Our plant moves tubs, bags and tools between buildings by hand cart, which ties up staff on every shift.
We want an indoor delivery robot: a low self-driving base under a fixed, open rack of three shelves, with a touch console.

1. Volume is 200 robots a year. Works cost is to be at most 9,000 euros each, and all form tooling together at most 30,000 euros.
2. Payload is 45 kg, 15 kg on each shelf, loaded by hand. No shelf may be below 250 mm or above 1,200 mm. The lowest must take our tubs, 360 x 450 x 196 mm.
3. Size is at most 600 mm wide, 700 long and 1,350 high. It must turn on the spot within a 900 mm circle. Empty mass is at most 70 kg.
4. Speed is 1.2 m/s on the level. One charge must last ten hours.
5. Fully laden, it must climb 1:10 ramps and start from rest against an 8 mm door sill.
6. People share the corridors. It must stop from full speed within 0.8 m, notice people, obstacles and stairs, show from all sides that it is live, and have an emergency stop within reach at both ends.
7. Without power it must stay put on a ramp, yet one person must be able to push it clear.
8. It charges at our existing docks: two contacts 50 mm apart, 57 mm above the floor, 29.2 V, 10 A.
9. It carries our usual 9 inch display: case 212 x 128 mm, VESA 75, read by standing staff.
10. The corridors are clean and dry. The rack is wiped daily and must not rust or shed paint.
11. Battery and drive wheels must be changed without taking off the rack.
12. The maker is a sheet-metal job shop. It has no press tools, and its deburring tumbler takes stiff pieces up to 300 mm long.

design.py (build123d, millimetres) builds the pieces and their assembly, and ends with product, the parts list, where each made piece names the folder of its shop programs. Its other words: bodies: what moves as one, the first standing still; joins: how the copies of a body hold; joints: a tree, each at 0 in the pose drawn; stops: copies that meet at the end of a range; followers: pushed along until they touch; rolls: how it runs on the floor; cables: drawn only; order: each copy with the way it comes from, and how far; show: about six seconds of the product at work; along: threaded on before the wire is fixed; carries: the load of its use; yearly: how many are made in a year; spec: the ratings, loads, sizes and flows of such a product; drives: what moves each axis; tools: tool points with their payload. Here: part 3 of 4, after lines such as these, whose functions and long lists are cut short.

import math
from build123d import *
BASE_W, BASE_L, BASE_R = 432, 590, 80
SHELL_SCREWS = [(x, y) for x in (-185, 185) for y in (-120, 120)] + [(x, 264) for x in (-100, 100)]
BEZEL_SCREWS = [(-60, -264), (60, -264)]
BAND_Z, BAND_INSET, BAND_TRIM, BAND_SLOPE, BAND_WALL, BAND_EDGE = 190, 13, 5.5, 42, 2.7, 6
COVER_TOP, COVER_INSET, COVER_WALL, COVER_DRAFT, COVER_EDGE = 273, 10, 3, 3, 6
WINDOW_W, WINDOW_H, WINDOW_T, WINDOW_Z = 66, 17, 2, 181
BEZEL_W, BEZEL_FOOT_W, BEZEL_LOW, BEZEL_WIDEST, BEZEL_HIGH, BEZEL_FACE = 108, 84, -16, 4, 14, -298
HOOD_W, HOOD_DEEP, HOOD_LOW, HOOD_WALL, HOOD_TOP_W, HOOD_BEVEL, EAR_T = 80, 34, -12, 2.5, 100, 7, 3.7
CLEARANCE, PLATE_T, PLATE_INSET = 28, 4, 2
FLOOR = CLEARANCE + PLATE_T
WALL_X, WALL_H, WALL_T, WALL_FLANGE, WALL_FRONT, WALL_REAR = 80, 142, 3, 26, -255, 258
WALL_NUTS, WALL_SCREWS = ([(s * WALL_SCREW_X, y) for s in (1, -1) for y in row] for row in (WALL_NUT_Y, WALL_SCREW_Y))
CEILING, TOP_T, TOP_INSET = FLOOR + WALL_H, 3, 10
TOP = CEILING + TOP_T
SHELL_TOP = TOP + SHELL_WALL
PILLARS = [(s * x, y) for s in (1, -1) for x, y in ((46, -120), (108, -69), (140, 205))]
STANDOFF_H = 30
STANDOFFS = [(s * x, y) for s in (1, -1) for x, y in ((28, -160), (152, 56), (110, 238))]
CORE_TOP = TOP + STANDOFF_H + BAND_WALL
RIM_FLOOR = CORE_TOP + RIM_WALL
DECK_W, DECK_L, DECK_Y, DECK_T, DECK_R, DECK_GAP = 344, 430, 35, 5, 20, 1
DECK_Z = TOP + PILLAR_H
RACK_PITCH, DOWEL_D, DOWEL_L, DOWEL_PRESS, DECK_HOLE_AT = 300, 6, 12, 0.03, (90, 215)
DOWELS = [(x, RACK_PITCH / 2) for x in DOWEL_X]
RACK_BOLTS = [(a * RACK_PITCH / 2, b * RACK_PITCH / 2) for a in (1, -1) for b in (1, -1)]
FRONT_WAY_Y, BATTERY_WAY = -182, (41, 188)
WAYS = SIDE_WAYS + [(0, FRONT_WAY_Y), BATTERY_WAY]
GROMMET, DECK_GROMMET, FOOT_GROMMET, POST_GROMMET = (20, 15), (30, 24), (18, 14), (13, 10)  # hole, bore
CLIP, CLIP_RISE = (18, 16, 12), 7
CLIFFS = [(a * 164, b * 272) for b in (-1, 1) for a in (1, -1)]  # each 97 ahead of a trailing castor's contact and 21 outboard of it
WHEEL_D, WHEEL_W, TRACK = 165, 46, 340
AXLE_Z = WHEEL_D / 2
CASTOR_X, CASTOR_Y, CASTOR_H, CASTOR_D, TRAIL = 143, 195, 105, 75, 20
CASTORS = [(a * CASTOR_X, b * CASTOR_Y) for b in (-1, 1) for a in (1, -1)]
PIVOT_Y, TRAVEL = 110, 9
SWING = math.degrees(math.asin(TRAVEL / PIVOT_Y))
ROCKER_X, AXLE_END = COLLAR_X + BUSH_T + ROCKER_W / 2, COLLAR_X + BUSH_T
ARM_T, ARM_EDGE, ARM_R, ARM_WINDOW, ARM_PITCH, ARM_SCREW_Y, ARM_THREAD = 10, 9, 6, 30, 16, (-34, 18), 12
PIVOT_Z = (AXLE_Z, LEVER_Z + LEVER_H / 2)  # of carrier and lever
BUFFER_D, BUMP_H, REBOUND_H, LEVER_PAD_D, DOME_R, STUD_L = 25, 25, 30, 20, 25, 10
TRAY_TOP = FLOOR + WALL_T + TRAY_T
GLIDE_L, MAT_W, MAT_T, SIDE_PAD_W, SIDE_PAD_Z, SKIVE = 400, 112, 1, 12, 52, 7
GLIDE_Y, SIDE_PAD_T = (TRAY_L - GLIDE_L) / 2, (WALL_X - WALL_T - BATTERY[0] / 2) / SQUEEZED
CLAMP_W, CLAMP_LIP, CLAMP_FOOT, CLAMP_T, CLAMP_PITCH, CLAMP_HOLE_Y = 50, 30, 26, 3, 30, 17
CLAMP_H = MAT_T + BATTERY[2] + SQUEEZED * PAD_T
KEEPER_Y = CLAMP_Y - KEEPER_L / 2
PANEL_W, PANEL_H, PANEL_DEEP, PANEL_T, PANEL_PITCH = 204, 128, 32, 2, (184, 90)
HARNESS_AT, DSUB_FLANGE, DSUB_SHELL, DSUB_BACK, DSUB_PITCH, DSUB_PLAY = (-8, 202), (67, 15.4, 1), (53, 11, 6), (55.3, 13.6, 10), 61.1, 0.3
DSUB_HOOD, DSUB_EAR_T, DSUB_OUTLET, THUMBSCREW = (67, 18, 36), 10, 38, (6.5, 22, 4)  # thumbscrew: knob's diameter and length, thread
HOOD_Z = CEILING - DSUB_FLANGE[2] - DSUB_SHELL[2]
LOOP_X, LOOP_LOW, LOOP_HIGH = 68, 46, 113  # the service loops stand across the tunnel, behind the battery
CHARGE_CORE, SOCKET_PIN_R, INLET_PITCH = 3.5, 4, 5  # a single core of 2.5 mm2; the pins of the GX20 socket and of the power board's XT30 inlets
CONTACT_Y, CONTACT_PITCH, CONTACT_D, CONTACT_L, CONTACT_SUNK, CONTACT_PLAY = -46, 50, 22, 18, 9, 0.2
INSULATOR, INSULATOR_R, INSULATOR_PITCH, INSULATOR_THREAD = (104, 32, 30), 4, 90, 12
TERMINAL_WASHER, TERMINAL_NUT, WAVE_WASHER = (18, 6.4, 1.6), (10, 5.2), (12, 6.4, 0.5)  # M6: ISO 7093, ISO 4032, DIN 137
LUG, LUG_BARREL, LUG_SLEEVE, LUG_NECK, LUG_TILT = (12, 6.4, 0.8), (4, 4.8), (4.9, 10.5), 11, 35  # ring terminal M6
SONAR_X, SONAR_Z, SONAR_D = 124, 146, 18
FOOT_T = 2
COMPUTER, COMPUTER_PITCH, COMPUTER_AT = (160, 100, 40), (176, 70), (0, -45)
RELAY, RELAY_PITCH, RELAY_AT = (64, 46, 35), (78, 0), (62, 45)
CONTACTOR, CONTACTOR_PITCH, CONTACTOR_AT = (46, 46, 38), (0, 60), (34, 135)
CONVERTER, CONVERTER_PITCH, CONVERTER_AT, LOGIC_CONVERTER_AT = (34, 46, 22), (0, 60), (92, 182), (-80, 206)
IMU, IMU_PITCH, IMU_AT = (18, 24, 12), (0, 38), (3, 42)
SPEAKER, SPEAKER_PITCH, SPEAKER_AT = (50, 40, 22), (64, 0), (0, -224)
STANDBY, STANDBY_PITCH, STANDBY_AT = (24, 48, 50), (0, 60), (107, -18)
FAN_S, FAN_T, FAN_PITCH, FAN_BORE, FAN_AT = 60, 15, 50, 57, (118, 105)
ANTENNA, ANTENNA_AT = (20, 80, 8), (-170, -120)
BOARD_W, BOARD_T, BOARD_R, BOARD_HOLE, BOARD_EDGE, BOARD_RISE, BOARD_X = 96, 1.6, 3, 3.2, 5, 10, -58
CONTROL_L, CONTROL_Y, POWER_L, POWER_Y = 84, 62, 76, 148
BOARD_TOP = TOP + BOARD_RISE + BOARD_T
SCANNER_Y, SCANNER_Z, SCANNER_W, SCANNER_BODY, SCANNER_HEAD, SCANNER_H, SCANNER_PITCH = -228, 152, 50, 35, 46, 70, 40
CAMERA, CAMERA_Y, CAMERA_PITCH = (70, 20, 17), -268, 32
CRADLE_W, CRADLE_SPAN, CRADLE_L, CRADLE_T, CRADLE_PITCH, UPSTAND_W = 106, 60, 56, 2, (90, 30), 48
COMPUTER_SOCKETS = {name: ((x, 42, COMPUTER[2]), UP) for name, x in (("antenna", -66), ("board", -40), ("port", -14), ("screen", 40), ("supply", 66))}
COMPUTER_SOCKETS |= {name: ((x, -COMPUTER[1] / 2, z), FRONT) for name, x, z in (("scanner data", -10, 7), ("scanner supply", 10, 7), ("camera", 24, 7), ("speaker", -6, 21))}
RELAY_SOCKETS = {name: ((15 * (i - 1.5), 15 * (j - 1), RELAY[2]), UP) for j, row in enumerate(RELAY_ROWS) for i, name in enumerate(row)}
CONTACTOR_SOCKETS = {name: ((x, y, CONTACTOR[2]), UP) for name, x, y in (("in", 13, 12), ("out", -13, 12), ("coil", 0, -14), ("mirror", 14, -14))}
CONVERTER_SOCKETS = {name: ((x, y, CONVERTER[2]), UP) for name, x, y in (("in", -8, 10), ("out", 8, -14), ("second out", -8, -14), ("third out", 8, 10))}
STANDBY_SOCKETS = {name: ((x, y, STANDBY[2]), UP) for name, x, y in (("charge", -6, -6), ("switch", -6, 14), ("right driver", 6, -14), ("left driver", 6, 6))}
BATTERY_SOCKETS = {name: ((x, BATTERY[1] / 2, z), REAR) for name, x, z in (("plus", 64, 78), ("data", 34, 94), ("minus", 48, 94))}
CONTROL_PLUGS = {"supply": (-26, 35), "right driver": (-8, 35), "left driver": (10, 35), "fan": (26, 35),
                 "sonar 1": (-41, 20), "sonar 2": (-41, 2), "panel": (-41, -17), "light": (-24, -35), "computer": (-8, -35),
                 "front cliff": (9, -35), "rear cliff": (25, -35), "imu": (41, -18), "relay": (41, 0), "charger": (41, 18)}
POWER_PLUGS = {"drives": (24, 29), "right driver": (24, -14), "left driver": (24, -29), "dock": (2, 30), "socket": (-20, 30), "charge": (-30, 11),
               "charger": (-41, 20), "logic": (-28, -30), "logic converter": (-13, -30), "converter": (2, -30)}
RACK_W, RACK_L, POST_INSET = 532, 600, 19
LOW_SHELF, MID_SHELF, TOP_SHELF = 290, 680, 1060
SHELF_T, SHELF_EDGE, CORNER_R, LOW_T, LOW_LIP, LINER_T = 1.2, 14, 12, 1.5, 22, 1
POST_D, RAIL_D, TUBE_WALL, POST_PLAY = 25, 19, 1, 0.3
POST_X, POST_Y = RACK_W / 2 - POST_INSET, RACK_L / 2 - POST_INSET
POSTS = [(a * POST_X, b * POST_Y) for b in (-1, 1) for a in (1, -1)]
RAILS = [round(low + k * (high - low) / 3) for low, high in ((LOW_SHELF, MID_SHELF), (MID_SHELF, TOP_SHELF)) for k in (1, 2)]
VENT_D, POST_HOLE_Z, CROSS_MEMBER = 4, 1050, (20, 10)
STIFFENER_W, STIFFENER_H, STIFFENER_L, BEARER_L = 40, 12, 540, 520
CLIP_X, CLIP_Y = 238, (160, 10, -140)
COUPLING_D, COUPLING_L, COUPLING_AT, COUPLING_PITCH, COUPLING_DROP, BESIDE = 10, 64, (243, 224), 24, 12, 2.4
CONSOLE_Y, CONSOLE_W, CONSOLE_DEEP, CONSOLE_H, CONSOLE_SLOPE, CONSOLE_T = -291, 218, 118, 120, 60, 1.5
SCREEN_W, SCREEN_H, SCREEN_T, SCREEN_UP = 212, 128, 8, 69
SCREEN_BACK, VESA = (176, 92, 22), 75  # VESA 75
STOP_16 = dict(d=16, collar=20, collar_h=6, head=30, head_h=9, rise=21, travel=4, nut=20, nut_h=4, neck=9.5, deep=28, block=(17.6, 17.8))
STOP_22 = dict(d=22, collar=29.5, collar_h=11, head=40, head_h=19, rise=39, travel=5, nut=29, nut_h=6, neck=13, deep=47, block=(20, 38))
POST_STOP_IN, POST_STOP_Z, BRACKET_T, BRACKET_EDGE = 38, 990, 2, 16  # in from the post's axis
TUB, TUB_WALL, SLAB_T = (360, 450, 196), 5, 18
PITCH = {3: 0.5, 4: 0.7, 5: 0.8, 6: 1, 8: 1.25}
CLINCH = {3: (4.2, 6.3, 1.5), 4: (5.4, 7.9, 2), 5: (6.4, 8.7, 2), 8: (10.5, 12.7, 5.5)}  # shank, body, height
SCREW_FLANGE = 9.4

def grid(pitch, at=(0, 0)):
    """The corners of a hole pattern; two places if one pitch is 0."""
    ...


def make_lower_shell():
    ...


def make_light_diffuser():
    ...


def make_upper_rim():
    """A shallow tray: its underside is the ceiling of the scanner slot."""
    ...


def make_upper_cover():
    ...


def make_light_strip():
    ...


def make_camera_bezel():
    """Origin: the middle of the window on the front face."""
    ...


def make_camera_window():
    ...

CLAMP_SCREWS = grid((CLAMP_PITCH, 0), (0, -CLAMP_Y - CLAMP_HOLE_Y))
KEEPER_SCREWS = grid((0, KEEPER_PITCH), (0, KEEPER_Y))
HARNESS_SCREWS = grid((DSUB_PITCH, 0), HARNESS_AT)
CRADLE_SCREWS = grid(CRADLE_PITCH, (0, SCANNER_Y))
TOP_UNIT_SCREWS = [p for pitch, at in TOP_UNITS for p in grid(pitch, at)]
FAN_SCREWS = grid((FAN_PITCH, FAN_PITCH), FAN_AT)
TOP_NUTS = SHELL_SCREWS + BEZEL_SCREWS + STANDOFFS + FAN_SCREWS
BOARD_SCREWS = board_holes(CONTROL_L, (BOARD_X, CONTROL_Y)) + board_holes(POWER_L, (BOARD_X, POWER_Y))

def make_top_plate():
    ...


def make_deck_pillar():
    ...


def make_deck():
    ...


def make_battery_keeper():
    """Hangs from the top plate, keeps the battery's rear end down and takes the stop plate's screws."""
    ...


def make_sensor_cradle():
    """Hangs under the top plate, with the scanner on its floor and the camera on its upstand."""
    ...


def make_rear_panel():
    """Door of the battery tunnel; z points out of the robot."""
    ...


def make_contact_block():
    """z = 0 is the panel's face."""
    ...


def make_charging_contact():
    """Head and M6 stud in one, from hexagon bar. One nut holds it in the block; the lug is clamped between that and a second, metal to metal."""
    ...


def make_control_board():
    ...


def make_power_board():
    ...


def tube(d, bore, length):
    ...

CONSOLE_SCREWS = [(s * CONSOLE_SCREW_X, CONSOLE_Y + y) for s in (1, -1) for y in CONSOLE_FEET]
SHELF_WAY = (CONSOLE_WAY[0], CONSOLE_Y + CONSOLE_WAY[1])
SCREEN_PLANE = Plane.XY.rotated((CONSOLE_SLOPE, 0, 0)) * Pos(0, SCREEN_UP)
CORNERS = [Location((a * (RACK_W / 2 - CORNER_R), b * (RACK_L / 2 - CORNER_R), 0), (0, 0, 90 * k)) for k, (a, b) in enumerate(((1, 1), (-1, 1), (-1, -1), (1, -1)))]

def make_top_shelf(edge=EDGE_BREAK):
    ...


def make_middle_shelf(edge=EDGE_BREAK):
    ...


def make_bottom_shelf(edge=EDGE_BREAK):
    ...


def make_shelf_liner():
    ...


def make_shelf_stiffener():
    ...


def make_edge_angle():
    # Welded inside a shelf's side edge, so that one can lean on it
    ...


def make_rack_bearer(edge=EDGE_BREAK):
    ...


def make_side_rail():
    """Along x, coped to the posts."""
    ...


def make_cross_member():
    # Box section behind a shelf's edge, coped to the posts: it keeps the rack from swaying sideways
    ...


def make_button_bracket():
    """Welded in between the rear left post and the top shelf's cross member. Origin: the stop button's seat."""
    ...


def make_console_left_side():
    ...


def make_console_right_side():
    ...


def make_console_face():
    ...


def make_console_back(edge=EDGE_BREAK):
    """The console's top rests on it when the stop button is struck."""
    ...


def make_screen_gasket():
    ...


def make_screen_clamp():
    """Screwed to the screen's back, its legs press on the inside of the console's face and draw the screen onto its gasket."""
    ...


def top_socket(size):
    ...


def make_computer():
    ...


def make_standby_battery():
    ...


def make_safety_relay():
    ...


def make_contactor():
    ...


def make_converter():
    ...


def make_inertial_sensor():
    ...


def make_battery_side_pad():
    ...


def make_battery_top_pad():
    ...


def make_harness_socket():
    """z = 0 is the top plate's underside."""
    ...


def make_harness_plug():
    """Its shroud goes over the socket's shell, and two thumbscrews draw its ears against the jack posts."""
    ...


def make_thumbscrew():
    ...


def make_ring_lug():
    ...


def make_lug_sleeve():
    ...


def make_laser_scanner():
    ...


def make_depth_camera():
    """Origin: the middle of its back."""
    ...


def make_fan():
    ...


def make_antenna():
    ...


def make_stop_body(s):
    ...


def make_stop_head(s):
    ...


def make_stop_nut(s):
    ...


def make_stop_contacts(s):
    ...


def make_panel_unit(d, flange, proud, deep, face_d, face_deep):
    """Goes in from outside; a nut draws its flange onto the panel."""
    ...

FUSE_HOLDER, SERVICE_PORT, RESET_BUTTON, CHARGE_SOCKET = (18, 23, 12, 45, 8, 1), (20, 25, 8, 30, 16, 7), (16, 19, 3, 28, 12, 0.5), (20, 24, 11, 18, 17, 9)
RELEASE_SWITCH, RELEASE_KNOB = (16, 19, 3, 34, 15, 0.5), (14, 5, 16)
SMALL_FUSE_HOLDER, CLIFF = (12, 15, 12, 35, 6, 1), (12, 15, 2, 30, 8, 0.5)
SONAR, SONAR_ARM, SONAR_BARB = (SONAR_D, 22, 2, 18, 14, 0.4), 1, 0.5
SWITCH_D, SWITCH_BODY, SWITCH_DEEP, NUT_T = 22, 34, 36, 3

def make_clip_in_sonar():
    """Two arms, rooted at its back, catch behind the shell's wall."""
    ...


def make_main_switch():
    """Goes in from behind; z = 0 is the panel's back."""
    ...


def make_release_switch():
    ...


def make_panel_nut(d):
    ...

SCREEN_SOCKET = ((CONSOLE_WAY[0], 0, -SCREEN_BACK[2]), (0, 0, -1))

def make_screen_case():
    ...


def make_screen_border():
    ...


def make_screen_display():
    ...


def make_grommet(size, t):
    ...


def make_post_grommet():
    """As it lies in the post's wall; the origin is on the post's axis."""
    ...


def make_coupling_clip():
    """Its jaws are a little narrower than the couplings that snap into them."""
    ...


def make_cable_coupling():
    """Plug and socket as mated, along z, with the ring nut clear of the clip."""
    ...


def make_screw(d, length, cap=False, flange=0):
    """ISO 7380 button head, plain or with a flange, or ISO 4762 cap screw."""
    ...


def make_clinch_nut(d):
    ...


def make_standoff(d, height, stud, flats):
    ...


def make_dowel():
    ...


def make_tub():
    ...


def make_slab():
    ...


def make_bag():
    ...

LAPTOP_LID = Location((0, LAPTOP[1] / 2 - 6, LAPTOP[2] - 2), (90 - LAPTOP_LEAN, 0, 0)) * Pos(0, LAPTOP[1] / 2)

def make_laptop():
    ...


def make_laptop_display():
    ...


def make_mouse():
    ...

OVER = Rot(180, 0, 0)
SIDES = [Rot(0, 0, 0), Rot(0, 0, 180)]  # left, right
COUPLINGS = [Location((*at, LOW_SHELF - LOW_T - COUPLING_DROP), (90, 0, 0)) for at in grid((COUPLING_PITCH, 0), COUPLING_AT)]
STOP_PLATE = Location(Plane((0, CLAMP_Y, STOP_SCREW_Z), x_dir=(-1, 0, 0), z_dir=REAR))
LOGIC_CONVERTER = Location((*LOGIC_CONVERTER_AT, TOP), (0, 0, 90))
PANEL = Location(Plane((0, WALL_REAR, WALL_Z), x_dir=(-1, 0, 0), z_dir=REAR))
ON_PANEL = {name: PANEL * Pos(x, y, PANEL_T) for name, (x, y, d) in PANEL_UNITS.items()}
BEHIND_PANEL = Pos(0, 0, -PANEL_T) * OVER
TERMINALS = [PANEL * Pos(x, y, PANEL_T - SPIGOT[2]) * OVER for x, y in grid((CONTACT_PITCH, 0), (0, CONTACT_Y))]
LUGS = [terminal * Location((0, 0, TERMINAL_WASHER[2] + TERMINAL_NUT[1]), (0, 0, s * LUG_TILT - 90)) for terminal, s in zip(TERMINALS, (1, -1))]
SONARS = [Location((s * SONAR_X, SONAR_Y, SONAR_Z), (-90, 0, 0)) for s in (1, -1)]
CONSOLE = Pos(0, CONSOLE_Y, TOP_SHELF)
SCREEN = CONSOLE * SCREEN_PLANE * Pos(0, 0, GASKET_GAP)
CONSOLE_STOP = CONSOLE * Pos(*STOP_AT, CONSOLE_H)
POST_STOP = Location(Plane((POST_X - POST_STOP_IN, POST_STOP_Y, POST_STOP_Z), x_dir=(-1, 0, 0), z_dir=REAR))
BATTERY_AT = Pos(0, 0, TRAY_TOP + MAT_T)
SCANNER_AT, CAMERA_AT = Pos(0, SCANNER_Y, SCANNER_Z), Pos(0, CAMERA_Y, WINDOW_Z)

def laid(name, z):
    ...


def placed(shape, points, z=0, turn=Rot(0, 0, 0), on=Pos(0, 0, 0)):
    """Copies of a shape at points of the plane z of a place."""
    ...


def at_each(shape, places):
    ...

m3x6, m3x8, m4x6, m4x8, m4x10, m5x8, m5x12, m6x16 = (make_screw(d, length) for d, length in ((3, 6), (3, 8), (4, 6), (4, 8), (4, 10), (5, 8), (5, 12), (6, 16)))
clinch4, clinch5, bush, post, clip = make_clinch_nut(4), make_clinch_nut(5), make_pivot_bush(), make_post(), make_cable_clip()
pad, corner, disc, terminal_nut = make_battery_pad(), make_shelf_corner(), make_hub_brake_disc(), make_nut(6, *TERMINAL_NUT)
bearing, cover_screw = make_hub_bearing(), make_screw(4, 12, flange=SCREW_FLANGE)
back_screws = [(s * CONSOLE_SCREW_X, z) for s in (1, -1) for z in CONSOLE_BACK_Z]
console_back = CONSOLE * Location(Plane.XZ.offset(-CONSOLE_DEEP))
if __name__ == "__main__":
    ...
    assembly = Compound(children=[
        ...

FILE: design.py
        *placed(m4x10, grid((CLAMP_PITCH, 0)), CLAMP_T, on=STOP_PLATE),  # Stop plate screw
        Pos(0, KEEPER_Y, CEILING) * make_battery_keeper(),  # Battery keeper-1
        *placed(m5x12, KEEPER_SCREWS, TOP),  # Keeper screw
        *at_each(make_battery_side_pad(), [Location((s * (WALL_X - WALL_T), GLIDE_Y, SIDE_PAD_Z), (0, -90 * s, 0)) for s in (1, -1)]),  # Battery side pad
        *placed(make_battery_top_pad(), grid((0, 2 * KEEPER_Y)), TRAY_TOP + CLAMP_H, OVER),  # Battery top pad
        *placed(m4x8, CLAMP_SCREWS, TRAY_TOP + CLAMP_T),  # Clamp screw
        Pos(0, 0, CEILING) * make_top_plate(),  # Top plate-1
        *placed(clinch4, TOP_NUTS, CEILING, OVER),  # Top nut
        *placed(make_grommet(GROMMET, TOP_T), WAYS, TOP),  # Grommet
        Pos(*HARNESS_AT, CEILING) * make_harness_socket(),  # Harness socket-1
        *placed(make_standoff(3, DSUB_SHELL[2], 6, 5), HARNESS_SCREWS, CEILING - DSUB_FLANGE[2], OVER),  # Jack post
        Pos(*HARNESS_AT, HOOD_Z) * make_harness_plug(),  # Harness plug-1
        *placed(make_thumbscrew(), HARNESS_SCREWS, HOOD_Z - DSUB_EAR_T, OVER),  # Harness thumbscrew
        *placed(m5x8, WALL_NUTS, TOP),  # Top screw
        SCANNER_AT * make_sensor_cradle(),  # Sensor cradle-1
        *placed(clinch4, CRADLE_SCREWS, CEILING - CRADLE_T, OVER),  # Cradle nut
        *placed(m4x8, CRADLE_SCREWS, TOP),  # Cradle screw
        SCANNER_AT * make_laser_scanner(),  # Laser scanner-1
        *placed(m3x6, grid((SCANNER_PITCH, SCANNER_PITCH)), -CRADLE_T, OVER, SCANNER_AT),  # Scanner screw
        CAMERA_AT * make_depth_camera(),  # Depth camera-1
        *placed(m3x6, grid((CAMERA_PITCH, 0)), CRADLE_T, on=CAMERA_AT * Rot(-90, 0, 0)),  # Camera screw
        *placed(make_deck_pillar(), PILLARS, TOP),  # Deck pillar
        *placed(m6x16, PILLARS, CEILING, OVER),  # Pillar screw
        Pos(*COMPUTER_AT, TOP) * make_computer(),  # Computer-1
        Pos(*RELAY_AT, TOP) * make_safety_relay(),  # Safety relay-1
        Pos(*CONTACTOR_AT, TOP) * make_contactor(),  # Contactor-1
        Pos(*CONVERTER_AT, TOP) * make_converter(),  # Converter-1
        LOGIC_CONVERTER * make_converter(),  # Logic converter-1
        Pos(*IMU_AT, TOP) * make_inertial_sensor(),  # Inertial sensor-1
        Pos(*STANDBY_AT, TOP) * make_standby_battery(),  # Standby battery-1
        *placed(m3x6, TOP_UNIT_SCREWS, TOP + FOOT_T),  # Unit screw
        Pos(*FAN_AT, TOP) * make_fan(),  # Fan-1
        *placed(make_screw(4, 20), FAN_SCREWS, TOP + FAN_T),  # Fan screw
        *placed(make_standoff(3, BOARD_RISE, 6, 5.5), BOARD_SCREWS, TOP),  # Board standoff
        Pos(BOARD_X, CONTROL_Y, TOP + BOARD_RISE) * make_control_board(),  # Control board-1
        Pos(BOARD_X, POWER_Y, TOP + BOARD_RISE) * make_power_board(),  # Power board-1
        *placed(m3x6, BOARD_SCREWS, BOARD_TOP),  # Board screw
        PANEL * make_rear_panel(),  # Rear panel-1
        *placed(m4x8, grid(PANEL_PITCH), PANEL_T, on=PANEL),  # Panel screw
        ON_PANEL["stop"] * make_stop_body(STOP_22),  # Rear stop button body-1
        ON_PANEL["stop"] * make_stop_head(STOP_22),  # Rear stop button head-1
        ON_PANEL["stop"] * BEHIND_PANEL * make_stop_nut(STOP_22),  # Rear stop button nut-1
        ON_PANEL["stop"] * make_stop_contacts(STOP_22),  # Rear stop button contacts-1
        ON_PANEL["switch"] * Pos(0, 0, -PANEL_T) * make_main_switch(),  # Main switch-1
        ON_PANEL["switch"] * make_panel_nut(SWITCH_D),  # Main switch nut-1
        ON_PANEL["fuse"] * make_panel_unit(*FUSE_HOLDER),  # Fuse holder-1
        ON_PANEL["fuse"] * BEHIND_PANEL * make_panel_nut(FUSE_HOLDER[0]),  # Fuse holder nut-1
        ON_PANEL["logic fuse"] * make_panel_unit(*SMALL_FUSE_HOLDER),  # Logic fuse holder-1
        ON_PANEL["charge fuse"] * make_panel_unit(*SMALL_FUSE_HOLDER),  # Charge fuse holder-1
        *at_each(make_panel_nut(SMALL_FUSE_HOLDER[0]), [ON_PANEL[name] * BEHIND_PANEL for name in ("logic fuse", "charge fuse")]),  # Small fuse holder nut
        ON_PANEL["release"] * make_release_switch(),  # Brake release switch-1
        ON_PANEL["release"] * BEHIND_PANEL * make_panel_nut(RELEASE_SWITCH[0]),  # Release switch nut-1
        ON_PANEL["reset"] * make_panel_unit(*RESET_BUTTON),  # Reset button-1
        ON_PANEL["reset"] * BEHIND_PANEL * make_panel_nut(RESET_BUTTON[0]),  # Reset button nut-1
        ON_PANEL["port"] * make_panel_unit(*SERVICE_PORT),  # Service port-1
        ON_PANEL["socket"] * make_panel_unit(*CHARGE_SOCKET),  # Charge socket-1
        *at_each(make_panel_nut(SERVICE_PORT[0]), [ON_PANEL[name] * BEHIND_PANEL for name in ("port", "socket")]),  # Socket nut
        PANEL * Pos(0, CONTACT_Y, PANEL_T) * make_contact_block(),  # Contact block-1
        *placed(m4x10, grid((INSULATOR_PITCH, 0), (0, CONTACT_Y)), 0, OVER, PANEL),  # Contact block screw
        *placed(make_charging_contact(), grid((CONTACT_PITCH, 0), (0, CONTACT_Y)), PANEL_T + INSULATOR[2] - CONTACT_SUNK, on=PANEL),  # Charging contact
        *at_each(tube(*TERMINAL_WASHER), TERMINALS),  # Terminal washer
        *at_each(terminal_nut, [terminal * Pos(0, 0, TERMINAL_WASHER[2]) for terminal in TERMINALS]),  # Terminal nut
        *at_each(make_ring_lug(), LUGS),  # Ring lug
        *at_each(make_lug_sleeve(), LUGS),  # Lug sleeve
        *at_each(tube(*WAVE_WASHER), [lug * Pos(0, 0, LUG[2]) for lug in LUGS]),  # Terminal spring washer
        *at_each(terminal_nut, [lug * Pos(0, 0, LUG[2] + WAVE_WASHER[2]) for lug in LUGS]),  # Terminal nut
        ON_PANEL["sonar"] * make_panel_unit(*SONAR),  # Rear ultrasonic sensor-1
        ON_PANEL["sonar"] * BEHIND_PANEL * make_panel_nut(SONAR_D),  # Sensor nut-1
        *at_each(make_clip_in_sonar(), SONARS),  # Ultrasonic sensor
        Pos(0, 0, SHELL_TOP) * make_lower_shell(),  # Lower shell-1
        *placed(make_screw(4, 10, flange=SCREW_FLANGE), SHELL_SCREWS, SHELL_TOP),  # Shell screw
        Pos(0, 0, SHELL_TOP) * make_light_strip(),  # LED light strip-1
        Pos(0, BEZEL_FACE, WINDOW_Z) * make_camera_bezel(),  # Camera bezel-1
        Location((0, BEZEL_FACE + WINDOW_T + 0.5, WINDOW_Z), (90, 0, 0)) * make_camera_window(),  # Camera window-1
        *placed(cover_screw, BEZEL_SCREWS, SHELL_TOP + EAR_T),  # Bezel screw
        *placed(make_standoff(4, STANDOFF_H, 8, 7), STANDOFFS, TOP),  # Cover standoff
        Pos(0, 0, BAND_Z) * make_light_diffuser(),  # Light diffuser-1
        Pos(0, 0, CORE_TOP) * make_upper_rim(),  # Upper rim-1
        Pos(*ANTENNA_AT, RIM_FLOOR) * make_antenna(),  # Antenna-1
        Pos(0, 0, COVER_TOP) * make_upper_cover(),  # Upper cover-1
        *placed(cover_screw, STANDOFFS, RIM_FLOOR),  # Cover screw
        Pos(0, 0, DECK_Z) * make_deck(),  # Deck-1
        *placed(make_clinch_nut(8), RACK_BOLTS, DECK_Z, OVER),  # Deck nut

        Pos(*DECK_HOLE_AT, DECK_Z + DECK_T) * make_grommet(DECK_GROMMET, DECK_T),  # Deck grommet-1
        *placed(make_dowel(), DOWELS, DECK_Z),  # Dowel
        *placed(m6x16, PILLARS, DECK_Z + DECK_T),  # Pillar screw
        Pos(0, 0, LOW_SHELF - LOW_T) * make_bottom_shelf(),  # Bottom shelf-1
        *placed(make_rack_bearer(), grid((0, RACK_PITCH)), DECK_Z + DECK_T),  # Rack bearer
        *placed(make_screw(8, 12, cap=True), RACK_BOLTS, DECK_Z + DECK_T + LOW_T),  # Rack bolt
        *placed(post, POSTS[:2], LOW_SHELF, Rot(0, 0, 180)),  # Post
        *placed(post, POSTS[2:], LOW_SHELF),  # Post
        *at_each(make_side_rail(), [Location((s * POST_X, 0, z), (0, 0, 90)) for z in RAILS for s in (1, -1)]),  # Side rail
        Pos(0, 0, MID_SHELF) * make_middle_shelf(),  # Middle shelf-1
        Pos(0, 0, TOP_SHELF) * make_top_shelf(),  # Top shelf-1
        *at_each(corner, [Pos(0, 0, z - SHELF_EDGE) * place for z in (MID_SHELF, TOP_SHELF) for place in CORNERS]),  # Shelf corner
        *at_each(make_cross_member(), [Pos(0, s * POST_Y, z - SHELF_T - CROSS_MEMBER[1] / 2) for z in (MID_SHELF, TOP_SHELF) for s in (-1, 1)]),  # Cross member
        *at_each(make_shelf_stiffener(), [Pos(0, 0, z - SHELF_T - STIFFENER_H) for z in (MID_SHELF, TOP_SHELF)]),  # Shelf stiffener
        *at_each(make_edge_angle(), [side * Pos(RACK_W / 2 - SHELF_T, 0, z - SHELF_EDGE) for z in (MID_SHELF, TOP_SHELF) for side in SIDES]),  # Edge angle
        POST_STOP * make_button_bracket(),  # Button bracket-1
        Pos(0, 0, LOW_SHELF) * make_shelf_liner(),  # Shelf liner-1
        Pos(*SHELF_WAY, TOP_SHELF) * make_grommet(GROMMET, SHELF_T),  # Shelf grommet-1
        Pos(POST_X, POST_Y, LOW_SHELF - LOW_T) * OVER * make_grommet(FOOT_GROMMET, LOW_T),  # Foot grommet-1
        Pos(POST_X, POST_Y, POST_HOLE_Z) * make_post_grommet(),  # Post grommet-1
        *placed(clip, [(CLIP_X, y) for y in CLIP_Y], TOP_SHELF - SHELF_T),  # Cable clip
        Pos(*COUPLING_AT, LOW_SHELF - LOW_T) * make_coupling_clip(),  # Coupling clip-1
        COUPLINGS[0] * make_cable_coupling(),  # Stop coupling-1
        COUPLINGS[1] * make_cable_coupling(),  # Screen coupling-1
        CONSOLE * make_console_left_side(),  # Console left side-1
        CONSOLE * make_console_right_side(),  # Console right side-1
        CONSOLE * make_console_face(),  # Console face-1
        *placed(clinch4, CONSOLE_SCREWS, TOP_SHELF + CONSOLE_T),  # Console nut
        *placed(clinch4, back_screws, 2 * CONSOLE_T, on=console_back),  # Console nut
        *placed(m4x6, CONSOLE_SCREWS, TOP_SHELF - SHELF_T, OVER),  # Console screw
        console_back * Pos(0, 1) * make_console_back(),  # Console back-1
        *placed(m4x6, back_screws, 0, OVER, console_back),  # Console screw
        CONSOLE * SCREEN_PLANE * make_screen_gasket(),  # Screen gasket-1
        SCREEN * make_screen_case(),  # Touch screen case-1
        SCREEN * Pos(0, 0, SCREEN_T - 2) * make_screen_border(),  # Touch screen border-1
        SCREEN * Pos(0, 0, SCREEN_T - 2) * make_screen_display(),  # Touch screen display-1
        SCREEN * Pos(0, 0, -SCREEN_BACK[2] - CONSOLE_T) * make_screen_clamp(),  # Screen clamp-1
        *placed(m4x8, grid((VESA, VESA)), -SCREEN_BACK[2] - CONSOLE_T, OVER, SCREEN),  # Screen screw
        *at_each(make_stop_body(STOP_16), [CONSOLE_STOP, POST_STOP]),  # Small stop button body
        *at_each(make_stop_head(STOP_16), [CONSOLE_STOP, POST_STOP]),  # Small stop button head
        *at_each(make_stop_nut(STOP_16), [CONSOLE_STOP * Pos(0, 0, -CONSOLE_T) * OVER, POST_STOP * Pos(0, 0, -BRACKET_T) * OVER]),  # Small stop button nut
        *at_each(make_stop_contacts(STOP_16), [CONSOLE_STOP, POST_STOP]),  # Small stop button contacts
        laid("tub", LOW_SHELF + LINER_T) * make_tub(),  # Tub-1
        laid("slab", MID_SHELF) * make_slab(),  # Slab-1
        laid("bag", MID_SHELF + SLAB_T) * make_bag(),  # Bag-1
        laid("laptop", TOP_SHELF) * make_laptop(),  # Laptop-1
        laid("laptop", TOP_SHELF) * LAPTOP_LID * make_laptop_display(),  # Laptop display-1
        laid("mouse", TOP_SHELF) * make_mouse(),  # Mouse-1
    ])


# ---------------------------------------------------------------- the product
def names(piece, first, last=None):
    """Copies 1 to first of a piece, or first to last."""
    return [f"{piece}-{k}" for k in (range(first, last + 1) if last else range(1, first + 1))]


def batch(piece, n, size):
    """The n-th set of so many copies of a piece."""
    return names(piece, size * (n - 1) + 1, size * n)


def made(material, finish, *pieces, **more):
    return {piece: {"folder": piece.lower().replace(" ", "_"), "material": material, "finish": finish, **more} for piece in pieces}


def standard(name, *pieces):
    return {piece: {"bought": name} for piece in pieces}


def unit(name, material, finish, grams, *threads, **more):
    return {"bought": name, "material": material, "finish": finish, "grams": grams, **({"threads": list(threads)} if threads else {}), **more}


def thread(d, start, end, male=False, pitch=None):
    return {"male": male, "d": d, "pitch": pitch or PITCH[d], "from": list(start), "to": list(end)}


def fine(d, start, end, male=False, pitch=1):
    return thread(d, (0, 0, start), (0, 0, end), male, pitch)


def flanged_screw(length):
    return unit(f"flanged button head screw M4 x {length}, ISO 7380-2", "steel", "zinc steel", 0.6 + 0.08 * length, thread(4, (0, 0, 0), (0, 0, -length), True))


def grommet(size, t, grams):
    return unit(f"push-in rubber grommet for a {size[0]} mm hole, {size[0]} x {size[1]}, {t} mm panel", "rubber", "black rubber", grams, flexible=True)


def stop_button(piece, s, pitch, grams):
    name = f"latching emergency stop mushroom button M{s['d']}, head {s['head']}, two NC contacts, 24 V 3 A"
    return {f"{piece} body": unit(name, "PA6", "black plastic", grams[0], fine(s["d"], -s["neck"], -0.5, True, pitch)),
            f"{piece} head": unit(name, "PA6", "red plastic", grams[1]),
            f"{piece} nut": unit(name, "PA6", "grey plastic", grams[2], fine(s["d"], 0, s["nut_h"], False, pitch)),
            f"{piece} contacts": unit(name, "PA6", "grey plastic", grams[3])}


def panel_unit(name, size, finish, grams):
    return unit(name, "PA6", finish, grams, fine(size[0], -12, -0.5, True))


def buffer(d, height, grams):
    return unit(f"domed polyurethane stop buffer {d} x {height}, 90 Shore A, stud M6 x {STUD_L}", "polyurethane rubber", "black rubber", grams, fine(6, 0, -STUD_L, True))


def panel_nut(d):
    return unit(f"panel nut M{d} x 1", "brass", "nickel", round(0.23 * d, 1), fine(d, 0, NUT_T))


MOTOR = ("brushless servo hub motor 6.5 inch, direct drive, 24 V 250 W, 7 N m rated, 18 N m peak, with Hall sensors, 4096 count encoder, "
         "spring-applied twin-disc brake 8 N m and two fixed leads")
SERVO_DRIVER = ("hub motor servo driver 24 V, 15 A, 30 A peak, CAN, quick-stop input, two-channel safe torque off, brake output with release input, "
                "and its latching plugs, 3 poles of 30 A and 12 of 3 A")
HARNESS = "D-sub 24W7 connector pair with jack posts and thumbscrews, 7 contacts of 40 A and 17 of 5 A"
RING_LUG = "crimp ring terminal M6, blue, 1.5-2.5 mm2"
CASTOR = "twin-wheel swivel castor 75, plate 72 x 80, ball races, 80 kg"
TOUCH_SCREEN = "9 inch touch screen panel computer, PoE 12 W, VESA 75"
STAINLESS, STEEL, ALUMINIUM = "stainless steel 304", "mild steel S235", "aluminium 6061-T6"
pieces = {
    **made("ABS", "white plastic", "Lower shell", "Upper rim"),
    **made("silicone", "white plastic", "Shelf liner"),
    **made("ABS", "#9d9db0 plastic", "Upper cover"),
    **made("PETG", "#8fe0ff plastic", "Light diffuser"),
    **made("resin", "#4cc8ff plastic", "Camera bezel"),
    **made("acrylic", "#0a2c8c plastic", "Camera window"),
    **made(STEEL, "black paint", "Base plate", "Top plate", "Frame wall", "Battery tray"),
    **made(STEEL, "zinc steel", "Battery clamp", "Battery stop plate", "Sensor cradle", "Axle cap"),
    **made(STEEL, "light grey paint", "Rear panel"),
    **made("steel C45", "blackened steel", "Pivot pin"),
    **made(ALUMINIUM, "aluminium", "Deck pillar", "Deck", "Pivot post", "Wheel carrier", "Balance lever", "Castor arm", "Battery keeper"),
    **made(STAINLESS, "stainless steel", "Bottom shelf", "Middle shelf", "Top shelf", "Shelf stiffener", "Rack bearer", "Post", "Side rail",
           "Cross member", "Edge angle", "Shelf corner", "Button bracket", "Console left side", "Console right side", "Console face", "Console back", "Screen clamp"),
    **made("foam", "dark grey foam", "Battery pad", "Screen gasket"),
    **made("phenolic laminate", "black plastic", "Contact block"),
    **made("brass C360", "nickel", "Charging contact"),
    **made("FR4", "green plastic", "Control board", "Power board"),
    **standard("ISO7380 M3x6", "Scanner screw", "Camera screw", "Board screw", "Floor unit screw", "Unit screw"),
    **standard("ISO7380 M3x8", "Driver screw"),
    **standard("ISO7380 M4x6", "Console screw"),
    **standard("ISO7380 M4x8", "Panel screw", "Clamp screw", "Cradle screw", "Screen screw"),
    **standard("ISO7380 M4x10", "Contact block screw", "Stop plate screw"),
    **standard("ISO7380 M4x20", "Fan screw"),
    **standard("ISO7380 M5x8", "Top screw"),
    **standard("ISO7380 M5x12", "Wall screw", "Keeper screw"),
    **standard("ISO7380 M6x16", "Castor screw", "Foot screw", "Pillar screw"),
    **standard("ISO4762 M5x25", "Post screw"),
    **standard("ISO4762 M6x20", "Arm screw"),
    **standard("ISO4762 M6x25", "Axle screw"),  # 4 N m only
    **standard("ISO4762 M8x12", "Rack bolt"),
    **standard("DIN137 M6", "Terminal spring washer"),
    # The console's nuts are the hardened stainless grade for stainless sheet
    **standard("CLINCH M4", "Cradle nut", "Console nut", "Door nut", "Top nut"),
    **standard("CLINCH M5", "Wall nut", "Post nut"),
    **standard("ISO2338 6x12", "Dowel"),
    "Shell screw": flanged_screw(10), "Bezel screw": flanged_screw(12), "Cover screw": flanged_screw(12),
    "Terminal washer": unit("large or penny washer ISO7093 M6, 18 x 1.6, zinc steel", "mild steel", "zinc steel", 2.79),
    "Terminal nut": unit("brass hexagon nut M6, ISO 4032, nickel-plated", "brass", "nickel", 2.5, fine(6, 0, TERMINAL_NUT[1])),
    "Ring lug": unit(RING_LUG, "copper, tinned", "tin", 1.06), "Lug sleeve": unit(RING_LUG, "pvc", "blue plastic", 0.09),
    "Deck nut": unit("self-clinching nut M8 with knurled collar", "steel", "zinc steel", 3.5, thread(8, (0, 0, CLINCH[8][2]), (0, 0, -0.9))),
    "Board standoff": unit("brass spacer stud M3, 10 high", "brass", "brass", 2.2, fine(3, 0, -6, True, 0.5), fine(3, BOARD_RISE, BOARD_RISE - 6, False, 0.5)),
    "Cover standoff": unit("brass spacer stud M4, 30 high", "brass", "brass", 10.8, fine(4, 0, -8, True, 0.7), fine(4, STANDOFF_H, STANDOFF_H - 8, False, 0.7)),
    "Pivot bush": unit("flanged composite bush 16 x 18 x 12, flange 24", "mild steel strip with sintered bronze and PTFE lining", "tin-plated steel", 6.29),
    "Pivot shim": unit("shim ring 17 x 24 x 1, steel, DIN 988", "steel", "steel", 1.77),
    "Pivot circlip": unit("shaft circlip DIN 471 16 x 1, groove 15.2 x 1.1", "spring steel", "blackened spring steel", 0.756),
    "Bump buffer": buffer(BUFFER_D, BUMP_H, 22), "Rebound buffer": buffer(BUFFER_D, REBOUND_H, 25), "Lever pad": buffer(LEVER_PAD_D, ARM_T, 9),
    "Grommet": grommet(GROMMET, TOP_T, 2.2), "Shelf grommet": grommet(GROMMET, SHELF_T, 2), "Deck grommet": grommet(DECK_GROMMET, DECK_T, 3.5),
    "Foot grommet": grommet(FOOT_GROMMET, LOW_T, 1.2), "Post grommet": grommet(POST_GROMMET, TUBE_WALL, 0.4),
    "Cable clip": unit("self-adhesive cable clamp for bundles to 11 x 6.5", "PA6", "grey plastic", 3),
    "Coupling clip": unit("self-adhesive twin clip for 10 mm connectors", "PA6", "grey plastic", 3),
    "Stop coupling": unit("M8 in-line cable connector pair, A-coded, 4 pins, 30 V 3 A", "PUR", "black plastic", 9),
    "Screen coupling": unit("M8 in-line cable connector pair, D-coded, 4 pins, 50 V 3 A", "PUR", "black plastic", 9),
    "Bottom rim": unit("EPDM safety edge 20 x 12 with a four-wire contact strip in its hollow nose, 24 V, for 4 mm plate, 0.5 m with tapered ends", "rubber EPDM", "#26262c rubber", 130),
    "Side trim": unit("EPDM edge trim 7 x 12 for 4 mm plate, 428 long", "rubber EPDM", "#26262c rubber", 31),
    "Hub motor stator": unit(MOTOR, "electrical steel and copper", "copper", 1690),
    "Hub motor rotor": unit(MOTOR, "aluminium with steel ring and magnets", "dark grey paint", 1050),
    "Hub brake": unit(MOTOR, "steel and copper", "zinc steel", 470),
    "Hub brake disc": unit(MOTOR, "friction lining", "black plastic", 12),
    "Hub bearing": unit(MOTOR, "bearing steel", "steel", 37),
    "Tyre": unit(MOTOR, "polyurethane rubber", "dark grey rubber", 350),
    "Castor plate": unit(CASTOR, "steel", "zinc steel", 170),
    "Castor fork": unit(CASTOR, "steel", "zinc steel", 180),
    "Castor wheel": unit(CASTOR, "PA6 with polyurethane tread", "grey plastic", 135),
    "Battery": unit("LiFePO4 battery 25.6 V 30 Ah with handle; management board 60 A, 100 A for 10 s, with thermistor, charge counter and RS-485", "cells in a case", "#2b5fa8 plastic", 7000),
    "Battery mat": unit("self-adhesive UHMW-PE glide tape 112 x 1, 400 long", "UHMW-PE", "white plastic", 42),
    "Battery side pad": unit("self-adhesive soft foam strip 12 x 4 with a slippery film face, 400 long", "foam", "white foam", 4),
    "Battery top pad": unit("self-adhesive soft foam strip 48 x 6 with a slippery film face, 22 long", "foam", "white foam", 1),
    "Harness socket": unit(HARNESS, "steel and PBT", "nickel", 35),
    "Harness plug": unit(HARNESS, "PBT", "grey plastic", 60),
    "Jack post": unit(HARNESS, "brass", "nickel", 1.2, fine(3, 0, -6, True, 0.5), fine(3, DSUB_SHELL[2], 1, False, 0.5)),
    "Harness thumbscrew": unit(HARNESS, "steel", "nickel", 6, fine(3, -DSUB_EAR_T + 2, -DSUB_EAR_T - THUMBSCREW[2], True, 0.5)),
    "Servo driver": unit(SERVO_DRIVER, "aluminium", "black paint", 160),
    "Hub motor plug": unit(SERVO_DRIVER, "PA6", "black plastic", 14),
    "Encoder plug": unit(SERVO_DRIVER, "PA6", "grey plastic", 5),
    "Standby battery": unit("standby lithium-ion battery module 25 V 0.35 Ah with its own 24 V charger, protection, thermistor and 2 A fuse", "cells in a case", "#2b5fa8 plastic", 95),
    "Computer": unit("fanless navigation computer 12 V 20 W, Wi-Fi, PoE port", "aluminium", "aluminium", 800),
    "Safety relay": unit("two-channel safety relay 24 V for stop buttons and two safety edges with manual reset, and a scanner with automatic restart after 2 s, feedback loop, "
                         "instant and 1 s delayed contacts of 6 A", "PA6", "yellow plastic", 150),
    "Contactor": unit("single-pole DC contactor, 24 V coil with suppressor diode, 80 A, makes 300 A, with mirror contact", "PA6", "black plastic", 180),
    "Converter": unit("DC-DC converter 18 to 36 V in, 12 V 5 A out", "aluminium", "aluminium", 70),
    "Logic converter": unit("buck-boost DC-DC converter 18 to 36 V in, 24 V 3 A out", "aluminium", "aluminium", 70),
    "Inertial sensor": unit("six-axis inertial sensor 5 V, RS-485", "aluminium", "orange paint", 15),
    "Speaker": unit("enclosed loudspeaker 4 ohm 3 W", "ABS", "black plastic", 45),
    "Cliff sensor": panel_unit("time-of-flight cliff sensor M12, 5 V, switching output, 5 ms", CLIFF, "black plastic", 10),
    "Ultrasonic sensor": unit("clip-in ultrasonic sensor 18 mm, 5 V, RS-485", "PA6", "dark grey plastic", 12),
    "Rear ultrasonic sensor": panel_unit("ultrasonic sensor M18, 5 V, RS-485", SONAR, "dark grey plastic", 12),
    "Laser scanner": unit("2D lidar laser scanner, 270 degrees, 30 m, 12 V 4 W, Ethernet, selectable stop fields with two switching outputs", "aluminium", "black plastic", 130,
                          *[thread(3, (*p, 0), (*p, 7)) for p in grid((SCANNER_PITCH, SCANNER_PITCH))]),
    "Depth camera": unit("stereo depth camera, USB, 2 W", "aluminium", "black paint", 45, *[thread(3, (x, 0, 0), (x, -7, 0)) for x, y in grid((CAMERA_PITCH, 0))]),
    "Fan": unit("axial fan 60 x 60 x 15, 24 V 2 W, 28 m3/h", "PBT", "black plastic", 41),
    "Antenna": unit("self-adhesive Wi-Fi antenna 2.4 and 5 GHz", "ABS", "black plastic", 15),
    "LED light strip": unit("side-bend LED strip, blue, 24 V 10 W, self-adhesive", "silicone", "#3a8cff plastic", 35),
    **stop_button("Rear stop button", STOP_22, 1.5, (14, 14, 4, 28)),
    **stop_button("Small stop button", STOP_16, 1, (5, 6, 1.5, 5)),
    "Main switch": unit("battery key switch 100 A, M22", "PA6", "black plastic", 70, fine(SWITCH_D, 0, 12, True)),
    "Fuse holder": panel_unit("panel fuse holder 50 A with 10 x 38 fuse 40 A", FUSE_HOLDER, "black plastic", 25),
    "Logic fuse holder": panel_unit("panel fuse holder 20 A with 6.3 x 32 fuse 8 A", SMALL_FUSE_HOLDER, "black plastic", 10),
    "Charge fuse holder": panel_unit("panel fuse holder 20 A with 6.3 x 32 fuse 15 A", SMALL_FUSE_HOLDER, "black plastic", 10),
    "Brake release switch": panel_unit("panel selector switch 16 mm, two maintained positions, 1 NO and 2 NC, 24 V 2 A", RELEASE_SWITCH, "yellow plastic", 16),
    "Reset button": panel_unit("panel push button 16 mm, 1 NO, 24 V 2 A", RESET_BUTTON, "blue plastic", 12),
    "Service port": panel_unit("RJ45 panel socket M20", SERVICE_PORT, "black plastic", 15),
    "Charge socket": panel_unit("GX20 panel socket, 3 poles, 10 A", CHARGE_SOCKET, "nickel", 19),
    "Main switch nut": panel_nut(SWITCH_D), "Fuse holder nut": panel_nut(FUSE_HOLDER[0]), "Reset button nut": panel_nut(RESET_BUTTON[0]), "Socket nut": panel_nut(SERVICE_PORT[0]),
    "Sensor nut": panel_nut(SONAR_D), "Release switch nut": panel_nut(RELEASE_SWITCH[0]), "Small fuse holder nut": panel_nut(SMALL_FUSE_HOLDER[0]), "Cliff sensor nut": panel_nut(CLIFF[0]),
    "Touch screen case": unit(TOUCH_SCREEN, "aluminium", "aluminium", 480, *[thread(4, (*p, -SCREEN_BACK[2]), (*p, 8 - SCREEN_BACK[2])) for p in grid((VESA, VESA))]),
    "Touch screen border": unit(TOUCH_SCREEN, "glass", "black plastic", 30),
    "Touch screen display": unit(TOUCH_SCREEN, "TFT LCD module", "#6b8794 plastic", 100),
    "Tub": unit("polypropylene tub 360 x 450 x 196", "PP", "white plastic", 2100, prop=True),
    "Slab": unit("foam slab 360 x 450 x 18", "HDPE", "white plastic", 150, prop=True),
    "Bag": unit("laptop bag", "fabric", "black fabric", 900, prop=True),
    "Laptop": unit("laptop", "ABS", "#26282c plastic", 1100, prop=True),
    "Laptop display": unit("laptop", "glass", "#5f7fa8 plastic", 100, prop=True),
    "Mouse": unit("computer mouse", "ABS", "black plastic", 80, prop=True),
}

# The rack and the console are TIG welded, then brushed and passivated.
joins = [
    *[[nut, f"Frame wall-{k // 5 + 1}", "press"] for k, nut in enumerate(names("Wall nut", 10))],
    *[[nut, f"Frame wall-{k // 2 + 1}", "press"] for k, nut in enumerate(names("Door nut", 4))],
    *[[nut, f"Frame wall-{k // 2 % 2 + 1}", "press"] for k, nut in enumerate(names("Post nut", 8))],
    *[[nut, "Top plate-1", "press"] for nut in names("Top nut", len(TOP_NUTS))],
    *[[nut, "Sensor cradle-1", "press"] for nut in names("Cradle nut", 4)],
    *[[copy, "Deck-1", "press"] for copy in names("Deck nut", 4) + names("Dowel", 2)],
    *[[nut, f"Console {('left', 'right')[k // 2 % 2]} side-1", "press"] for k, nut in enumerate(names("Console nut", 8))],
    *[[f"Pivot pin-{n}", f"Pivot post-{n}", "press"] for n in range(1, 5)],
    *[[f"Pivot circlip-{n}", f"Pivot pin-{n}", "snap"] for n in range(1, 5)],
    *[[bush, f"{('Wheel carrier', 'Balance lever')[k // 4]}-{k // 2 % 2 + 1}", "press"] for k, bush in enumerate(names("Pivot bush", 8))],
    ["Battery top pad-1", "Battery clamp-1", "glue"], ["Battery top pad-2", "Battery keeper-1", "glue"],
    ["Battery pad-1", "Battery clamp-1", "glue"], ["Battery pad-2", "Battery stop plate-1", "glue"], ["Screen gasket-1", "Console face-1", "glue"],
    *[[sonar, "Lower shell-1", "snap"] for sonar in names("Ultrasonic sensor", 2)],
    *[[f"Battery side pad-{n}", f"Frame wall-{n}", "glue"] for n in (1, 2)],
    *[[copy, "Base plate-1", "glue"] for copy in names("Bottom rim", 2) + names("Side trim", 2)],
    *[[copy, "Top plate-1", "snap"] for copy in names("Grommet", len(WAYS))], ["Shelf grommet-1", "Top shelf-1", "snap"],
    ["Deck grommet-1", "Deck-1", "snap"], ["Foot grommet-1", "Bottom shelf-1", "snap"], ["Post grommet-1", "Post-3", "snap"],
    ["Coupling clip-1", "Bottom shelf-1", "glue"], *[[copy, "Coupling clip-1", "snap"] for copy in ("Stop coupling-1", "Screen coupling-1")],
    ["Touch screen border-1", "Touch screen case-1", "glue"], ["Touch screen display-1", "Touch screen case-1", "glue"],
    ["Battery mat-1", "Battery tray-1", "glue"], ["LED light strip-1", "Lower shell-1", "glue"],
    ["Camera window-1", "Camera bezel-1", "glue"], ["Upper cover-1", "Upper rim-1", "glue"], ["Antenna-1", "Upper rim-1", "glue"],
    *[[clip, "Top shelf-1", "glue"] for clip in names("Cable clip", 3)],
    *[[post, f"{level} shelf-1", "weld"] for post in names("Post", 4) for level in ("Bottom", "Middle", "Top")],
    *[[rail, f"Post-{k % 2 + end}", "weld"] for k, rail in enumerate(names("Side rail", 8)) for end in (1, 3)],
    *[[member, on, "weld"] for k, member in enumerate(names("Cross member", 4)) for on in (*names("Post", 2 * (k % 2) + 1, 2 * (k % 2) + 2), f"{('Middle', 'Top')[k // 2]} shelf-1")],
    *[[angle, f"{('Middle', 'Top')[k // 2]} shelf-1", "weld"] for k, angle in enumerate(names("Edge angle", 4))],
    *[[corner, f"{('Middle', 'Top')[k // 4]} shelf-1", "weld"] for k, corner in enumerate(names("Shelf corner", 8))],
    *[[bearer, "Bottom shelf-1", "weld"] for bearer in names("Rack bearer", 2)],
    ["Shelf stiffener-1", "Middle shelf-1", "weld"], ["Shelf stiffener-2", "Top shelf-1", "weld"],
    ["Button bracket-1", "Post-3", "weld"], ["Button bracket-1", "Cross member-4", "weld"],
    ["Console left side-1", "Console face-1", "weld"], ["Console right side-1", "Console face-1", "weld"],
    ["Shelf liner-1", "Bottom shelf-1", "rests"], ["Tub-1", "Shelf liner-1", "rests"], ["Slab-1", "Middle shelf-1", "rests"], ["Bag-1", "Slab-1", "rests"],
    ["Laptop-1", "Top shelf-1", "rests"], ["Mouse-1", "Top shelf-1", "rests"],
]

bodies, joints, stops, followers, drives, rolling = {"frame": ["Base plate-1"]}, [], [], [], [], []
for k, (side, s) in enumerate((("left", 1), ("right", -1))):
    n, carrier, lever, wheel, rocker = k + 1, f"{side} carrier", f"{side} balance lever", f"{side} wheel", f"{side} suspension"
    bodies[carrier] = [f"Wheel carrier-{n}", f"Axle cap-{n}", f"Hub motor stator-{n}", f"Hub brake-{n}", f"Rebound buffer-{n}", *batch("Axle screw", n, 4)]
    bodies[lever] = [f"Balance lever-{n}", f"Lever pad-{n}", f"Bump buffer-{n}"]
    bodies[wheel] = [f"Hub motor rotor-{n}", f"Tyre-{n}", *batch("Hub brake disc", n, 2), *batch("Hub bearing", n, 2)]  # the bearings' inner rings stand with the axle
    joints += [{"name": rocker, "type": "hinge", "on": "frame", "moves": carrier, "at": [s * ROCKER_X, -PIVOT_Y, PIVOT_Z[0]], "axis": [1, 0, 0], "range": [-SWING, SWING], "holds_by": "load"},
               {"name": lever, "type": "hinge", "on": "frame", "moves": lever, "at": [s * ROCKER_X, PIVOT_Y, PIVOT_Z[1]], "axis": [-1, 0, 0], "range": [-SWING, SWING], "holds_by": "load"},
               {"name": wheel, "type": "hinge", "on": carrier, "moves": wheel, "at": [s * TRACK / 2, 0, AXLE_Z], "axis": [1, 0, 0]}]
    followers.append({"joint": lever, "between": [f"Lever pad-{n}", f"Wheel carrier-{n}"], "toward": -1})
    stops += [{"joint": lever, "at": SWING, "between": [f"Bump buffer-{n}", "Top plate-1"]}, {"joint": rocker, "at": -SWING, "between": [f"Rebound buffer-{n}", "Base plate-1"]}]
    drives.append({"joint": wheel, "by": [f"Hub motor stator-{n}", f"Hub motor rotor-{n}"], "rated": 7, "peak": 18, "speed": 834, "brake": True})  # 1.2 m/s
    rolling.append([wheel, f"Tyre-{n}"])
for n, (corner, (x, y)) in enumerate(zip(("front left", "front right", "rear left", "rear right"), CASTORS), 1):
    swivel, wheel, arm = f"{corner} swivel", f"{corner} castor", f"{corner.split()[1]} {'carrier' if y < 0 else 'balance lever'}"
    bodies[arm] += [f"Castor arm-{n}", f"Castor plate-{n}", *batch("Castor screw", n, 4), *batch("Arm screw", n, 4), *batch("Pivot bush", n, 2)]
    bodies[swivel], bodies[wheel] = [f"Castor fork-{n}"], [f"Castor wheel-{n}"]
    joints += [{"name": swivel, "type": "hinge", "on": arm, "moves": swivel, "at": [x, y, CASTOR_H - 13], "axis": [0, 0, 1]},
               {"name": wheel, "type": "hinge", "on": swivel, "moves": wheel, "at": [x, y + TRAIL, CASTOR_D / 2], "axis": [1, 0, 0]}]
    rolling.append([wheel, *bodies[wheel]])


def lead(d, colour, *corners, first="frame"):
    """A cable in straight runs between corners, each bent to a little over three diameters. Its start and first bend go with the body first."""
    points, radius = [Vector(c) for c in corners], 3.2 * d
    ways = [(b - a).normalized() for a, b in zip(points, points[1:])]
    stations = [(points[0], ways[0])]
    for corner, a, b in zip(points[1:], ways, ways[1:]):
        half = math.radians(a.get_angle(b)) / 2
        reach = radius * math.tan(half)
        stations += [(corner - a * reach, a), (corner + (b - a).normalized() * radius * (1 / math.cos(half) - 1), (a + b).normalized()), (corner + b * reach, b)]
    stations.append((points[-1], ways[-1]))
    return {"d": d, "finish": f"{colour} plastic", "through": [[first if k < 4 else "frame", [round(v, 1) for v in at], [round(v, 3) for v in way]] for k, (at, way) in enumerate(stations)]}


def plug(place, socket):
    """The floor of a socket."""
    return (place * Pos(Vector(socket[0]) + Vector(socket[1]))).position


def plugs(at, places):
    return {name: plug(Pos(*at, TOP), socket) for name, socket in places.items()}


def arch(a, b, z):
    """Up from a, across at height z, and down to b."""
    a, b = Vector(a), Vector(b)
    return a, (a.X, a.Y, z), (b.X, b.Y, z), b


def rear(name, deep):
    return (ON_PANEL[name] * Pos(0, 0, -deep)).position


def service_loop(turn, foot, side, outlet, inside=0):
    """From behind a unit on the rear panel down to foot, along the tunnel's floor to one side, up, and back across into one of the harness plug's six outlets on that side.
    With inside, it lies so far within the other loops, or outside them if negative."""
    column, row = outlet % 2, outlet // 2 - 1
    end, high = Vector(HARNESS_AT[0] + side * (6 + 7 * column), HARNESS_AT[1] + 5.5 * row, HOOD_Z - DSUB_HOOD[2]), LOOP_HIGH - 6 + 6 * column
    x, low, high = side * (LOOP_X - inside), LOOP_LOW + inside, high - inside
    return turn, (*foot, low), (x, foot[1], low), (x, foot[1], high), (end.X, end.Y, high), end


def from_lug(lug, *loop):
    mouth, turn = ((lug * Pos(LUG_NECK + LUG_SLEEVE[1] + past, 0, LUG_BARREL[0] / 2)).position for past in (0, 12))
    return mouth, turn, *service_loop(turn - (0, 20, 0), *loop)


def from_socket(pin, *loop):
    """From one of the charge socket's three pins."""
    start = rear("socket", CHARGE_SOCKET[3]) + Vector(0, 0, -SOCKET_PIN_R).rotate(Axis.Y, 120 * pin)
    return start, *service_loop(start - (0, 16, 0), *loop)


def harness(x, y=0):
    """The back of the harness socket."""
    return Vector(HARNESS_AT[0] + x, HARNESS_AT[1] + y, CEILING + DSUB_BACK[2])


def front_way(k, z):
    """The k-th of five places in the front grommet."""
    return Vector(0, FRONT_WAY_Y, z) + Vector(0, 4.5).rotate(Axis.Z, 72 * k)


def past_computer(k, low, s, high, y, end, z):
    """Up through the front grommet, along one side of the computer to y, and over to a socket."""
    return front_way(k, low), front_way(k, high), (s * 22, -105, high), (s * 89, -105, high), *arch((s * 89, y, high), end, z)


def coupling(s, along):
    return COUPLING_AT[0] - s * COUPLING_PITCH / 2, COUPLING_AT[1] + along, LOW_SHELF - LOW_T - COUPLING_DROP


def to_coupling(start, z, s):
    """Up through the deck and out under the bottom shelf to one of the couplings that free the rack."""
    x, y, under = DECK_HOLE_AT[0] + s * BESIDE, DECK_HOLE_AT[1] + s * BESIDE, LOW_SHELF - LOW_T - CLIP_RISE
    turn = coupling(s, s * BESIDE - COUPLING_L / 2 - 17)
    return *arch(start, (x, y, z), z)[:3], (x, y, under), (BASE_W / 2 - 30, turn[1], under), turn, coupling(s, -COUPLING_L / 2)


def up_the_post(s, rise):
    """From a coupling up the rear left post, and forward under the top shelf into the console."""
    start, aside, under = coupling(s, COUPLING_L / 2), s * BESIDE, TOP_SHELF - SHELF_T - CLIP_RISE
    x, y, end = POST_X - aside, POST_Y + aside, SHELF_WAY[1] + aside
    return (start, coupling(s, COUPLING_L / 2 + 5), (x, y, start[2] - 1), (x, y, POST_HOLE_Z), (x, POST_Y - 35, POST_HOLE_Z), (CLIP_X - aside, POST_Y - 75, under),
            (CLIP_X - aside, end, under), (SHELF_WAY[0] - 2, end, under), (SHELF_WAY[0] - 2, end, rise))


computer, relay, contactor, converter = plugs(COMPUTER_AT, COMPUTER_SOCKETS), plugs(RELAY_AT, RELAY_SOCKETS), plugs(CONTACTOR_AT, CONTACTOR_SOCKETS), plugs(CONVERTER_AT, CONVERTER_SOCKETS)
control = {name: Vector(BOARD_X + x, CONTROL_Y + y, BOARD_TOP) for name, (x, y) in CONTROL_PLUGS.items()}
power = {name: Vector(BOARD_X + x, POWER_Y + y, BOARD_TOP) for name, (x, y) in POWER_PLUGS.items()}
standby = plugs(STANDBY_AT, STANDBY_SOCKETS)
screen_plug, stop_plug = plug(SCREEN, SCREEN_SOCKET), (CONSOLE_STOP * Pos(0, 0, -STOP_16["deep"])).position
post_in, post_out = ((POST_STOP * Pos(x, 0, -STOP_16["deep"])).position for x in (-4, 4))
stop_run = up_the_post(1, TOP_SHELF + 25)  # by way of the post's stop button
battery, logic = ({name: plug(place, socket) for name, socket in places.items()} for place, places in ((BATTERY_AT, BATTERY_SOCKETS), (LOGIC_CONVERTER, CONVERTER_SOCKETS)))
fuse, fused, switched = rear("fuse", FUSE_HOLDER[3]), rear("fuse", 22), rear("switch", 22)
across = (switched - fused).normalized()
pilot = from_socket(2, (20, 185), -1, 1, 12)[:-2]  # it enters the harness plug in the middle, between the outlets
speaker_plug = plug(Pos(*SPEAKER_AT, FLOOR), top_socket(SPEAKER))
cliffs = [Vector(x, y, CLEARANCE + CLIFF[3]) for x, y in CLIFFS]
